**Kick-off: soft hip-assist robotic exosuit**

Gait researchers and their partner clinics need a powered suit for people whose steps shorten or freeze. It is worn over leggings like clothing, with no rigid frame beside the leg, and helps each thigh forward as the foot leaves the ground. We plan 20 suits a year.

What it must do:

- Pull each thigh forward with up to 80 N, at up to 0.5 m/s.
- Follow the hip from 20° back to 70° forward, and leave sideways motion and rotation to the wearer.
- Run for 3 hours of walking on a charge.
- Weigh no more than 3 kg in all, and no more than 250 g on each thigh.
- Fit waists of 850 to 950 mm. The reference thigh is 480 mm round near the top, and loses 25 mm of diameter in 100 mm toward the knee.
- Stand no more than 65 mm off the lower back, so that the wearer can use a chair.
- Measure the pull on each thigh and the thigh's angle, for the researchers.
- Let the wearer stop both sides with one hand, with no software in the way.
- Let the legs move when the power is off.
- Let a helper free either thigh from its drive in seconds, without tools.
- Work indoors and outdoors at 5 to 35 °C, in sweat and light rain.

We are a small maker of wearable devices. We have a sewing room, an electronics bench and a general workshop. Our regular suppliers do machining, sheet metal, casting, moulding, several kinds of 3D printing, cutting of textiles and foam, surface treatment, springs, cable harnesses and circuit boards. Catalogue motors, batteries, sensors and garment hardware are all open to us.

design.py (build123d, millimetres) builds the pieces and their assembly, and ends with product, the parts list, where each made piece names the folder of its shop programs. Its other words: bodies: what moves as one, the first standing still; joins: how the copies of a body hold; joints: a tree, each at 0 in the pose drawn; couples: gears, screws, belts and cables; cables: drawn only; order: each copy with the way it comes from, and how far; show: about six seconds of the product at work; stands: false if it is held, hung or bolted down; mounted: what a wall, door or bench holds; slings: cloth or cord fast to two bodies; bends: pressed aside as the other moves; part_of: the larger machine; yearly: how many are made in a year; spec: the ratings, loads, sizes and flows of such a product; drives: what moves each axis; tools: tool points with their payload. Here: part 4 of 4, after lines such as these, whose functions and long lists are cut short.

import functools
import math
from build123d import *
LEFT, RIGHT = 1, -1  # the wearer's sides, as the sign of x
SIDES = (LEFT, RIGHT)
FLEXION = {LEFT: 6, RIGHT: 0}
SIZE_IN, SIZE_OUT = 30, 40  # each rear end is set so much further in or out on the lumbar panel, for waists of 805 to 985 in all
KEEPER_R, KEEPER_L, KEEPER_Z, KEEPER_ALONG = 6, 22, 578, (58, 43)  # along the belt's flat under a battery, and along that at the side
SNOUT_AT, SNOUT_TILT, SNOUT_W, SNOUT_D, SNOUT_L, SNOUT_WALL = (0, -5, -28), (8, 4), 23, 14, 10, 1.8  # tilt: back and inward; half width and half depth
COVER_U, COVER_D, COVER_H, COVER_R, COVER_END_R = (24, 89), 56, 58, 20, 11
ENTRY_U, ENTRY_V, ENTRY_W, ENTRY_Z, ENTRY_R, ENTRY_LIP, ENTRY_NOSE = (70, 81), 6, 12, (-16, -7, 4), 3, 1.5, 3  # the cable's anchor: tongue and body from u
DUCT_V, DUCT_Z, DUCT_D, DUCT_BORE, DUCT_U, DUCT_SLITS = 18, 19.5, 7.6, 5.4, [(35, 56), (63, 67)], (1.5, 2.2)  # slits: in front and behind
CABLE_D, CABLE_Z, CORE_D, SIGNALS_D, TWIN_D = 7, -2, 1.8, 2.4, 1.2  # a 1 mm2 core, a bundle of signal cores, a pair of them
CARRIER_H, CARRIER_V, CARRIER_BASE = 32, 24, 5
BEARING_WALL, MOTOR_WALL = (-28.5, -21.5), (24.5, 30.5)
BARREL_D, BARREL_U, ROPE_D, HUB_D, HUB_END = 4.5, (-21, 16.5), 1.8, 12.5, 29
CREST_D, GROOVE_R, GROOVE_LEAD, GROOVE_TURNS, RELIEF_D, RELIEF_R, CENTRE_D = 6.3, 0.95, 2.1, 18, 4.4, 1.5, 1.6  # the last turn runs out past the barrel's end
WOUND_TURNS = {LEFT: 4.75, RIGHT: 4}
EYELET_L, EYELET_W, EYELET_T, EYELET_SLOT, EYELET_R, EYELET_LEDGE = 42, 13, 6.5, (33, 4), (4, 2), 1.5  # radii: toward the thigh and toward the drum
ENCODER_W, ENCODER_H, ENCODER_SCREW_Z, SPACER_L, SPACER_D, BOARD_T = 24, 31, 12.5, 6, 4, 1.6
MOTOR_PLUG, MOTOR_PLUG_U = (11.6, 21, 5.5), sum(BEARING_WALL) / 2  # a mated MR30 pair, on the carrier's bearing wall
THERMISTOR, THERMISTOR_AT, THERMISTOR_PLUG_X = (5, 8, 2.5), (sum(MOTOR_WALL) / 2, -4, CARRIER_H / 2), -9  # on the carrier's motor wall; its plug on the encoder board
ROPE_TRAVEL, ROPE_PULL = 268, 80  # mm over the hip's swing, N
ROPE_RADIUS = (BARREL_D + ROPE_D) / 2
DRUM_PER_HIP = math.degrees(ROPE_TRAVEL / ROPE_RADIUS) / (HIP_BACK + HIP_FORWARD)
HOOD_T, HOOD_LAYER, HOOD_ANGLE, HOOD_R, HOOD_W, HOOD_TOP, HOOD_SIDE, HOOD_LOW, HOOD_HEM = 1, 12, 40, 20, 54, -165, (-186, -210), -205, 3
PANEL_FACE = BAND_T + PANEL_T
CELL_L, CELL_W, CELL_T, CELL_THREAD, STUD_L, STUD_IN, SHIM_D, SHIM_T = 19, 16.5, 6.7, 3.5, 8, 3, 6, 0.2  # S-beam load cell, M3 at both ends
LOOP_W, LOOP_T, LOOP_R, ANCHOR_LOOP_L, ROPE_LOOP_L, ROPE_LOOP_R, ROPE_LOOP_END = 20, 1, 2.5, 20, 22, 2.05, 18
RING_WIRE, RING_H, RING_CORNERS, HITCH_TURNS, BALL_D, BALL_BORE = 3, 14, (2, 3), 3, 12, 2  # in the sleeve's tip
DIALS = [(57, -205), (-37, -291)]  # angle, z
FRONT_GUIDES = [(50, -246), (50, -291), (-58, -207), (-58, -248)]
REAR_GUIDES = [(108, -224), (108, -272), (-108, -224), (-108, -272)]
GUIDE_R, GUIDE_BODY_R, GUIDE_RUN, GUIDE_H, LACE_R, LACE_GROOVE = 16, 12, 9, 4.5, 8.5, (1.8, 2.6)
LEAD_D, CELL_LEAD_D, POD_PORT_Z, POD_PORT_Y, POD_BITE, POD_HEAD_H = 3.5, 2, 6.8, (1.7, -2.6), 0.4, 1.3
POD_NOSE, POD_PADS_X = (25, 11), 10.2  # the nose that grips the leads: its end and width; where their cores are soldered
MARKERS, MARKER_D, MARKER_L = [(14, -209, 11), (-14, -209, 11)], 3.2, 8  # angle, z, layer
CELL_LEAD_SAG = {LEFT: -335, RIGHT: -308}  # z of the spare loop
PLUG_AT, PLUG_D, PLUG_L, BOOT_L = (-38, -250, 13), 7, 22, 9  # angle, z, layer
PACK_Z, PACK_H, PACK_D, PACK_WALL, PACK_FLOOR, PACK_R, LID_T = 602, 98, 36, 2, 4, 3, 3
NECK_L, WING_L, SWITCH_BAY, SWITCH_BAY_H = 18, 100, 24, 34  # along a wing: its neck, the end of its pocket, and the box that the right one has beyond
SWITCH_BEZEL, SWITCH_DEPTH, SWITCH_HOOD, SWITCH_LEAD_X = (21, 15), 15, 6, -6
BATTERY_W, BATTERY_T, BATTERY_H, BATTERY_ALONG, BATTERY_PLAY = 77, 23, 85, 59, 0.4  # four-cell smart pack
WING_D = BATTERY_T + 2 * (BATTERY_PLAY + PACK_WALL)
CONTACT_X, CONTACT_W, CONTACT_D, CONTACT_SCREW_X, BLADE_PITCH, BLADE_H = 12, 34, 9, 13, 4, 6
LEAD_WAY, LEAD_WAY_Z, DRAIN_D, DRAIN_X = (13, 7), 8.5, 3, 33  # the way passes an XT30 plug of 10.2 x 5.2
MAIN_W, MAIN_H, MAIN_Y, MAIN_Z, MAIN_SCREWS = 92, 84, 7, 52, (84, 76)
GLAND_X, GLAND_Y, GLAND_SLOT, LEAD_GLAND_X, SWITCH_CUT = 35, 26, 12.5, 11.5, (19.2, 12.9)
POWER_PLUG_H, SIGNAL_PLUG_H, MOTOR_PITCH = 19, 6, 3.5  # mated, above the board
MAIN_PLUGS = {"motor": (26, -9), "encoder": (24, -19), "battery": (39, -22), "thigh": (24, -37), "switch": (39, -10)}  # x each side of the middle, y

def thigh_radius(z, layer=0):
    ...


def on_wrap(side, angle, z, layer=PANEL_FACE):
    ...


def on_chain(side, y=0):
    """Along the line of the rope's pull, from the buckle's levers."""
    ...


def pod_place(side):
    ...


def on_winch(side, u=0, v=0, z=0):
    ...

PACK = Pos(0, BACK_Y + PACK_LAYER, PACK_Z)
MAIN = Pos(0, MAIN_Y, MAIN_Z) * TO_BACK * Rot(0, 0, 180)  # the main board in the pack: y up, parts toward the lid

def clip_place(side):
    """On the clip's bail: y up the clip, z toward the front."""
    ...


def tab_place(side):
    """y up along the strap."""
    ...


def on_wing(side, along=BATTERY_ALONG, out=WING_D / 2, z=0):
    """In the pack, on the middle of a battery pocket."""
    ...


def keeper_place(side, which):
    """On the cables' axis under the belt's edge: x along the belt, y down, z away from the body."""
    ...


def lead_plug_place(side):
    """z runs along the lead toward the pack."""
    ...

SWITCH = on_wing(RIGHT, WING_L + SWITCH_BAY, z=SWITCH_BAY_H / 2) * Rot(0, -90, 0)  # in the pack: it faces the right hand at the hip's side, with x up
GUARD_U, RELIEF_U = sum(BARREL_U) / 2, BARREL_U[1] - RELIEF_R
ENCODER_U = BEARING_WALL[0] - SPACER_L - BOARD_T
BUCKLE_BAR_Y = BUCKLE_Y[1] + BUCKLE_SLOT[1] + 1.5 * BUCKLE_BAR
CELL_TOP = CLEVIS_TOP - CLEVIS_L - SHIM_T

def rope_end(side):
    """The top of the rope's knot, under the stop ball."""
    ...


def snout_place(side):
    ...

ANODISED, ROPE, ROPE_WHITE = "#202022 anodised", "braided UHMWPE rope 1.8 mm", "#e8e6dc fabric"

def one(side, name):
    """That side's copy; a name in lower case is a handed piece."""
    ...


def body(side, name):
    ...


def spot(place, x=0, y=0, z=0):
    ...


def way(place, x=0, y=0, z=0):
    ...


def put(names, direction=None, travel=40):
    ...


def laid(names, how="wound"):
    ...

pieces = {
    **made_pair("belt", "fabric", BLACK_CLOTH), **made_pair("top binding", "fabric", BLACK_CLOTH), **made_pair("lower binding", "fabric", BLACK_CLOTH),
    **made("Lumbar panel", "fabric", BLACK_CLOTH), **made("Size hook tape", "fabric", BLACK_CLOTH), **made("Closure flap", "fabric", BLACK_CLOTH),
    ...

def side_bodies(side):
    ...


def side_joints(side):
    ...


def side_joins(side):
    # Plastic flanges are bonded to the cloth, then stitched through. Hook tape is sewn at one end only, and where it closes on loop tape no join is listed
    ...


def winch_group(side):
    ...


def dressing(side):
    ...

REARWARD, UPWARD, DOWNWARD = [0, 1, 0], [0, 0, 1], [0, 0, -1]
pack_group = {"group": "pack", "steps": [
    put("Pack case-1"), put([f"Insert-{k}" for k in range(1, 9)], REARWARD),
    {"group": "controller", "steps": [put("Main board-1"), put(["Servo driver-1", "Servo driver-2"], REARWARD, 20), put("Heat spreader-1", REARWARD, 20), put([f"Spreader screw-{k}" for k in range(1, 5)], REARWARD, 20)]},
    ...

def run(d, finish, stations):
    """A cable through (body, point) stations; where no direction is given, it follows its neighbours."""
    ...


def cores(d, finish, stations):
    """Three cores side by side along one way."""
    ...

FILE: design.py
def side_cables(side):
    thigh, winch, black = body(side, "thigh"), on_winch(side), "black rubber"
    outward, inward = way(winch, side), way(winch, -side)

    def in_winch(u, v, z, *heading):
        return "waist", spot(winch, side * u, v, z), *heading

    def ducted(v):
        return [in_winch(u, v, DUCT_Z, outward) for u in (DUCT_U[0][0], DUCT_U[1][1])]

    def at_motor_plug(end, heading):
        return in_winch(MOTOR_PLUG_U, end * MOTOR_PLUG[1] / 2, (CARRIER_H + MOTOR_PLUG[2]) / 2, way(winch, y=heading))

    def round_hip(x, y, z):
        return "waist", [side * x, y, z]

    def in_pack(x, y, z, *heading):
        return "waist", spot(PACK, side * x, y, z), *heading

    def in_wing(along, y, z, *heading):
        return "waist", spot(PACK * on_wing(side, along, WING_D / 2 + y, z)), *heading

    def kept(which, down):
        place = keeper_place(side, which)
        return [("waist", spot(place, side * x, down), way(place, -side)) for x in (LOOP_W / 2, -LOOP_W / 2)]

    def spare(*plan):
        """A bight under the pack, which lets the belt out to its largest size."""
        return [round_hip(x, y, KEEPER_Z - share * SIZE_OUT) for (x, y), share in zip(plan, (0.35, 1.05, 1.4, 0.8))]

    def at_lead_plug(z):
        return "waist", spot(lead_plug_place(side), z=z), way(lead_plug_place(side), z=1)

    def plugged(name, height, dx=0, dy=0):
        x, y = MAIN_PLUGS[name]
        return "waist", spot(PACK * MAIN, -side * x + dx, y + dy, BOARD_T + height), [0, -1, 0]

    def over_wrap(angle, z, layer):
        return thigh, spot(on_wrap(side, angle, z, layer))

    def at_pod(x, port):
        return thigh, spot(pod_place(side), x, POD_PORT_Y[port], POD_PORT_Z), way(pod_place(side), 1)

    def lace(dial, fronts, rears):
        """From the dial through the rear and front guides in turn, and back."""
        turn, stations = math.copysign(1, rears[0][0]), [(dial[0] + math.copysign(9, rears[0][0]), dial[1] + 4, PANEL_FACE + 2)]
        for (angle, z), toward in zip((rears[0], fronts[0], rears[1], fronts[1]), (1, -1, 1, -1)):
            per_mm, down = math.degrees(turn * toward / thigh_radius(z, PANEL_FACE)), math.copysign(LACE_R, dial[1] - fronts[1][1])
            stations += [(angle + per_mm * x, z + down * y, PANEL_FACE + 1) for x, y in ((-GUIDE_RUN - 1, 1), (0, 1), (LACE_R * 0.71, 0.71), (LACE_R, 0), (LACE_R * 0.71, -0.71), (0, -1), (-GUIDE_RUN - 1, -1))]
        stations += [(turn * 88, (2 * fronts[1][1] + dial[1]) / 3, PANEL_FACE + 2), (turn * 80, (fronts[1][1] + 2 * dial[1]) / 3, PANEL_FACE + 2), (stations[0][0], dial[1] - 4, PANEL_FACE + 2)]
        steps = [[b] if abs(a[0] - b[0]) < 15 else [tuple(p + (q - p) * share for p, q in zip(a, b)) for share in (1 / 3, 2 / 3, 1)] for a, b in zip(stations, stations[1:])]
        return run(0.8, "#4a4a4a plastic", [over_wrap(*at) for at in stations[:1] + sum(steps, [])])

    leaving, knot = spot(winch, side * (RELIEF_U - WOUND_TURNS[side] * GROOVE_LEAD), -ROPE_RADIUS), rope_end(side)
    in_slot = Plane(snout_place(side)).to_local_coords(Vector(leaving)).X
    plug, reach, sag = on_wrap(side, *PLUG_AT), PLUG_L / 2 + BOOT_L, CELL_LEAD_SAG[side]
    jacket, contact_end = in_winch(ENTRY_U[1], ENTRY_V, CABLE_Z, outward), BATTERY_ALONG + side * CONTACT_X - CONTACT_W / 2
    switch_lead = run(SIGNALS_D, black, [("waist", spot(PACK * SWITCH, SWITCH_LEAD_X, 3, -SWITCH_DEPTH), way(SWITCH, z=-1)), in_wing(WING_L - PACK_WALL, 4.5, LEAD_WAY_Z), in_wing(BATTERY_ALONG + 10, 6.5, LEAD_WAY_Z),
                                         in_wing(BATTERY_ALONG - 29, 6.5, LEAD_WAY_Z), in_wing(NECK_L + PACK_WALL, 4.5, LEAD_WAY_Z), in_wing(7, 5, 22), in_pack(51, 19, 40), in_pack(44, 21, 42), plugged("switch", SIGNAL_PLUG_H)])
    marked = [(thigh, spot(on_wrap(side, *at), side * x), way(on_wrap(side, *at), -side)) for at in MARKERS for x in (MARKER_L / 2, -MARKER_L / 2)]
    return [
        run(ROPE_D, ROPE_WHITE, [(body(side, "drum"), leaving), ("waist", spot(snout_place(side), in_slot, 0, EYELET_R[0] - SNOUT_L), way(snout_place(side), z=-1)),
                                 *[(thigh, spot(knot, y=y), way(knot, y=-1)) for y in (BALL_D, 0)]]),
        *cores(CORE_D, black, [in_winch(MOTOR_WALL[1] + 3.5, 6, 21.5, inward), in_winch(10, 8, 22), in_winch(-15, 19, 21, inward), at_motor_plug(1, -1)]),
        *cores(CORE_D, black, [at_motor_plug(-1, -1), in_winch(-16, -18.5, 17.5, outward), in_winch(8, -15, 17), in_winch(MOTOR_WALL[0], -15.5, 18.4, outward), *ducted(-DUCT_V),
                               in_winch(74.5, -11, 13), in_winch(74, 0, 3), jacket]),
        run(SIGNALS_D, black, [in_winch(ENCODER_U + 3, ENCODER_W / 2 + 1, 0), in_winch(ENCODER_U + 1, 20, 8), in_winch(-29, 21, 17.8), in_winch(0, 21, 17.8, outward), *ducted(DUCT_V),
                               in_winch(74, 14, 13), in_winch(74.5, 9, 4), jacket]),
        run(TWIN_D, black, [in_winch(THERMISTOR_AT[0] - THERMISTOR[0] / 2, THERMISTOR_AT[1], THERMISTOR_AT[2] + 1.2, inward), in_winch(5, 8, 17.5), in_winch(-12, 22.5, 17), in_winch(-25, 23, 17, inward),
                            in_winch(ENCODER_U + 2, 21, 12), in_winch(ENCODER_U + 3, ENCODER_W / 2, -side * THERMISTOR_PLUG_X, way(winch, y=-1))]),
        run(CABLE_D, black, [jacket, in_winch(COVER_U[1] + ENTRY_LIP + ENTRY_NOSE, ENTRY_V, CABLE_Z, outward), round_hip(210, -70, 604), round_hip(204, -52, 572), round_hip(188, -15, 566), *kept(1, 2),
                             round_hip(158, 84, 576), *kept(0, 2), *spare((84, 119), (74, 127), (54, 138), (36, 145)), in_pack(GLAND_X, GLAND_Y, -22, UPWARD), in_pack(GLAND_X, GLAND_Y, 9, UPWARD)]),
        *[run(CORE_D, black, [in_pack(GLAND_X + k * CORE_D, GLAND_Y + 1, 9, UPWARD), in_pack(MAIN_PLUGS["motor"][0] + 2 + k * MOTOR_PITCH, PACK_D - 2, 32, UPWARD),
                              in_pack(MAIN_PLUGS["motor"][0] + k * MOTOR_PITCH, PACK_D - 2, MAIN_Z + MAIN_PLUGS["motor"][1] - 6.4, UPWARD), plugged("motor", POWER_PLUG_H, -side * k * MOTOR_PITCH)]) for k in (-1, 0, 1)],
        run(SIGNALS_D, black, [in_pack(GLAND_X, GLAND_Y - 1.5, 9, UPWARD), in_pack(26, 23, 25, UPWARD), plugged("encoder", SIGNAL_PLUG_H)]),
        *[run(CORE_D, colour, [in_wing(contact_end, k, LEAD_WAY_Z), in_wing(NECK_L, k, LEAD_WAY_Z), in_wing(4, 4 + k, 14), in_pack(51, 27, 24 - 2 * k), in_pack(45.5, PACK_D - 2.5, 30 - 2.5 * k),
                               plugged("battery", POWER_PLUG_H, dy=-2.5 * k)]) for k, colour in ((1, "red rubber"), (-1, black))],
        *[switch_lead] * (side == RIGHT),
        run(LEAD_D, black, [at_pod(POD_PADS_X + 5, 0), at_pod(POD_NOSE[0] + 1, 0), over_wrap(38, -244, 10), over_wrap(52, -226, 10), over_wrap(76, -216, 9), over_wrap(88, -185, 7), over_wrap(92, -140, 8),
                            over_wrap(98, -100, 8), round_hip(190, 40, 470), round_hip(183, 56, 520), at_lead_plug(-reach), at_lead_plug(-PLUG_L / 2)]),
        run(LEAD_D, black, [at_lead_plug(PLUG_L / 2), at_lead_plug(reach), *kept(0, -3.5), *spare((66, 119), (50, 123), (30, 131), (13, 143)),
                            in_pack(LEAD_GLAND_X, GLAND_Y, -22, UPWARD), in_pack(LEAD_GLAND_X, GLAND_Y, 9, UPWARD)]),
        run(SIGNALS_D, black, [in_pack(LEAD_GLAND_X, GLAND_Y, 9, UPWARD), in_pack(13, 28, 17), in_pack(20, 29, 21), in_pack(24, 22, 16), plugged("thigh", SIGNAL_PLUG_H)]),
        run(CELL_LEAD_D, black, [(thigh, spot(on_chain(side, CELL_TOP - CELL_L / 2), side * CELL_W / 2), way(on_chain(side), side)), over_wrap(17, -196, 6), over_wrap(22, -203, 5.5),
                                 *marked[:2], over_wrap(0, MARKERS[0][1], HOOD_LAYER + HOOD_T), *marked[2:], over_wrap(-30, -217, 11),
                                 (thigh, spot(plug, y=reach), way(plug, y=-1)), (thigh, spot(plug, y=PLUG_L / 2), way(plug, y=-1))]),
        run(CELL_LEAD_D, black, [(thigh, spot(plug, y=-PLUG_L / 2), way(plug, y=-1)), (thigh, spot(plug, y=-reach), way(plug, y=-1)), over_wrap(-54, -280, 9), over_wrap(-57, -302, 7), over_wrap(-40, -314, 7),
                                 over_wrap(-18, sag, 6), over_wrap(5, sag, 6), over_wrap(24, sag + 20, 7), over_wrap(31, -276, 8),
                                 (*at_pod(POD_NOSE[0] + 1, 1)[:2], way(pod_place(side), -1)), (*at_pod(POD_PADS_X + 5, 1)[:2], way(pod_place(side), -1))]),
        lace(DIALS[0], FRONT_GUIDES[:2], REAR_GUIDES[:2]), lace(DIALS[1], FRONT_GUIDES[:1:-1], REAR_GUIDES[:1:-1])]


# Rails
#   14.4 V left and right, 4 A at 80 N, 7.5 A at the limit: one keyed battery each (J1, J2), behind a 10 A fuse and a transistor (Q1, Q2)
#   5 V, 0.3 A: U4, from both 14.4 V rails through diodes; the drivers' logic, and U5
#   3.3 V, 0.2 A: U5; processor U1, radio U2, CAN transceiver U3, both encoders and both sensor pods
# Stop
#   the suit's one switch, by the right hand (J3, a four-core lead), has two poles. Each stops both drives by itself, without the processor, and each must pass current for them to run:
#   pole 1, 7 mA from the batteries, turns on Q5 and with it Q1 and Q2; when it opens, Q3 and Q4 cut the 14.4 V rails in 1 ms
#   pole 2, 6 mA, lies in the drivers' enable line, which R4 pulls low; that also stops them if the watchdog resets the processor
#   a broken or grounded core stops them too, and neither pole is bridged by a leak above 1.5 k. U1 reads the enable line, and won't start again if only one pole has opened
#   an attendant turns the assistance off by radio
# Travel
#   home: with the buckle open, the winch reels in with 5 N at 0.1 m/s until the stop ball seats in the eyelet, and counts from the index next to it; the standing length is then stored
#   switched on while worn, it takes up the slack until the load cell reads 5 N; the stored length and the thigh's angle give the whole turns, and the index the rest
#   a buckle that opens leaves current without force on the load cell: the driver brakes, and the stop ball ends the travel whatever the processor does
# Each side
#   motor, 10.5 A at 80 N, 20 A at the limit: servo driver A1 or A2, 30 A plug J4 or J5, three 1 mm2 cores of the 7 mm winch cable, and a like plug in the winch
#   encoder: A, B and index to the same driver, plug J6 or J7, five cores of the winch cable
#   motor thermistor: J2 of the encoder board, then a sixth core to an analogue input of U1, which stops the drive at 50 C; walking heats the motor with 2.6 W, and the cover's skin by 9 K, not counting what the hood over its vents costs
#   inertial unit (serial) and load cell amplifier (analogue): inputs of U1, plug J8 or J9, the 3.5 mm thigh lead; its in-line plug frees the wrap
#   load cell: the pod's amplifier, by the 2 mm lead with its in-line plug
#   no brake and no fan
cables = side_cables(LEFT) + side_cables(RIGHT)

product = {
    "name": "Soft hip-flexion exosuit",
    "yearly": 20,
    "pieces": pieces,
    "bodies": {"waist": [], **side_bodies(LEFT), **side_bodies(RIGHT)},
    # The closure flap is sewn to the belt's right half only; its hook tape closes on the loop tape of the left half, as the halves' own hook tapes do on the lumbar panel
    "joins": [["Closure flap-1", "Right belt-1", "sew"], ["Belt loop tape-1", "Left belt-1", "sew"], ["Back strap-1", "Lumbar panel-1", "sew"], *side_joins(LEFT), *side_joins(RIGHT),
              ["Belt hook tape-1", "Closure flap-1", "sew"], ["Power switch-1", "Pack case-1", "snap"],
              *[[f"Insert-{k}", "Pack case-1", "press"] for k in range(1, 9)]],  # knurled, and melted in
    "joints": side_joints(LEFT) + side_joints(RIGHT),
    # The rope only pulls, on a lever that grows from 75 to 195 mm as the thigh comes forward; the wearer swings the leg back. The ratio is the mean
    "couples": [{"follows": body(s, "hip"), "drive": body(s, "winch"), "ratio": 1 / DRUM_PER_HIP, "cable": True} for s in SIDES],
    # direct drive at 0.024 N m/A: 10.5 A pulls 80 N, 3 A more reach 0.5 m/s in 50 ms, and the driver is set to stop at 20 A
    "drives": [{"joint": body(s, "winch"), "by": [one(s, "Motor stator"), one(s, "Motor rotor")], "rated": 0.25, "peak": 0.48, "speed": 18000} for s in SIDES],
    "tools": [{"on": one(s, "Buckle tongue"), "at": spot(on_chain(s, BUCKLE_BAR_Y)), "payload_kg": round(ROPE_PULL / 9.81, 1)} for s in SIDES],
    "slings": [[one(s, "sleeve"), "waist", body(s, "thigh")] for s in SIDES],
    "bends": [["Shirt tail-1", one(s, "mannequin leg")] for s in SIDES],
    "cables": cables,
    "order": [put([one(s, "belt") for s in SIDES]), put([one(s, "top binding") for s in SIDES], UPWARD, 15), put([one(s, "lower binding") for s in SIDES], DOWNWARD, 60),
              put([one(s, "Size hook tape") for s in SIDES], REARWARD, 20), put("Lumbar panel-1", REARWARD, 20),
              *[put(name, [0, -1, 0], 20) for name in ("Belt loop tape-1", "Belt hook tape-1", "Closure flap-1", "Back strap-1")],
              winch_group(LEFT), winch_group(RIGHT), *dressing(LEFT), *dressing(RIGHT), put("Back patch-1", REARWARD, 20), pack_group, put("@pack", REARWARD, 60), laid(["Pack strap-1", "Pack strap-2"]),
              put(["Mannequin torso-1", "Shirt tail-1", "Mannequin neck-1", "Left mannequin leg-1", "Right mannequin leg-1"], UPWARD, 1100)],
    "show": [{"move": {"left winch": round((left - FLEXION[LEFT]) * DRUM_PER_HIP), "right winch": round((right - FLEXION[RIGHT]) * DRUM_PER_HIP)}, "seconds": 1}
             for left, right in [(36, -18), (-18, 36), (36, -18), (-18, 36), (30, -15), (FLEXION[LEFT], FLEXION[RIGHT])]],
    "spec": {"grams": 2310, "volts": 14.4, "run_hours": 3,
             "loads": [*[{"on": one(s, "drum"), "newtons": ROPE_PULL, "way": DOWNWARD, "at": spot(on_winch(s), y=-BARREL_D / 2)} for s in SIDES],
                       *[{"on": one(s, "Buckle tongue"), "newtons": ROPE_PULL, "way": way(on_chain(s), y=1), "at": spot(on_chain(s, BUCKLE_BAR_Y))} for s in SIDES],
                       *[{"on": one(s, "Suspender clip"), "newtons": ROPE_PULL, "way": way(tab_place(s), y=1), "at": spot(clip_place(s))} for s in SIDES]]},
    # It is worn, and the wearer's waist holds the belt
    "stands": False, "mounted": ["Left belt-1", "Right belt-1"], "part_of": "its wearer",
}
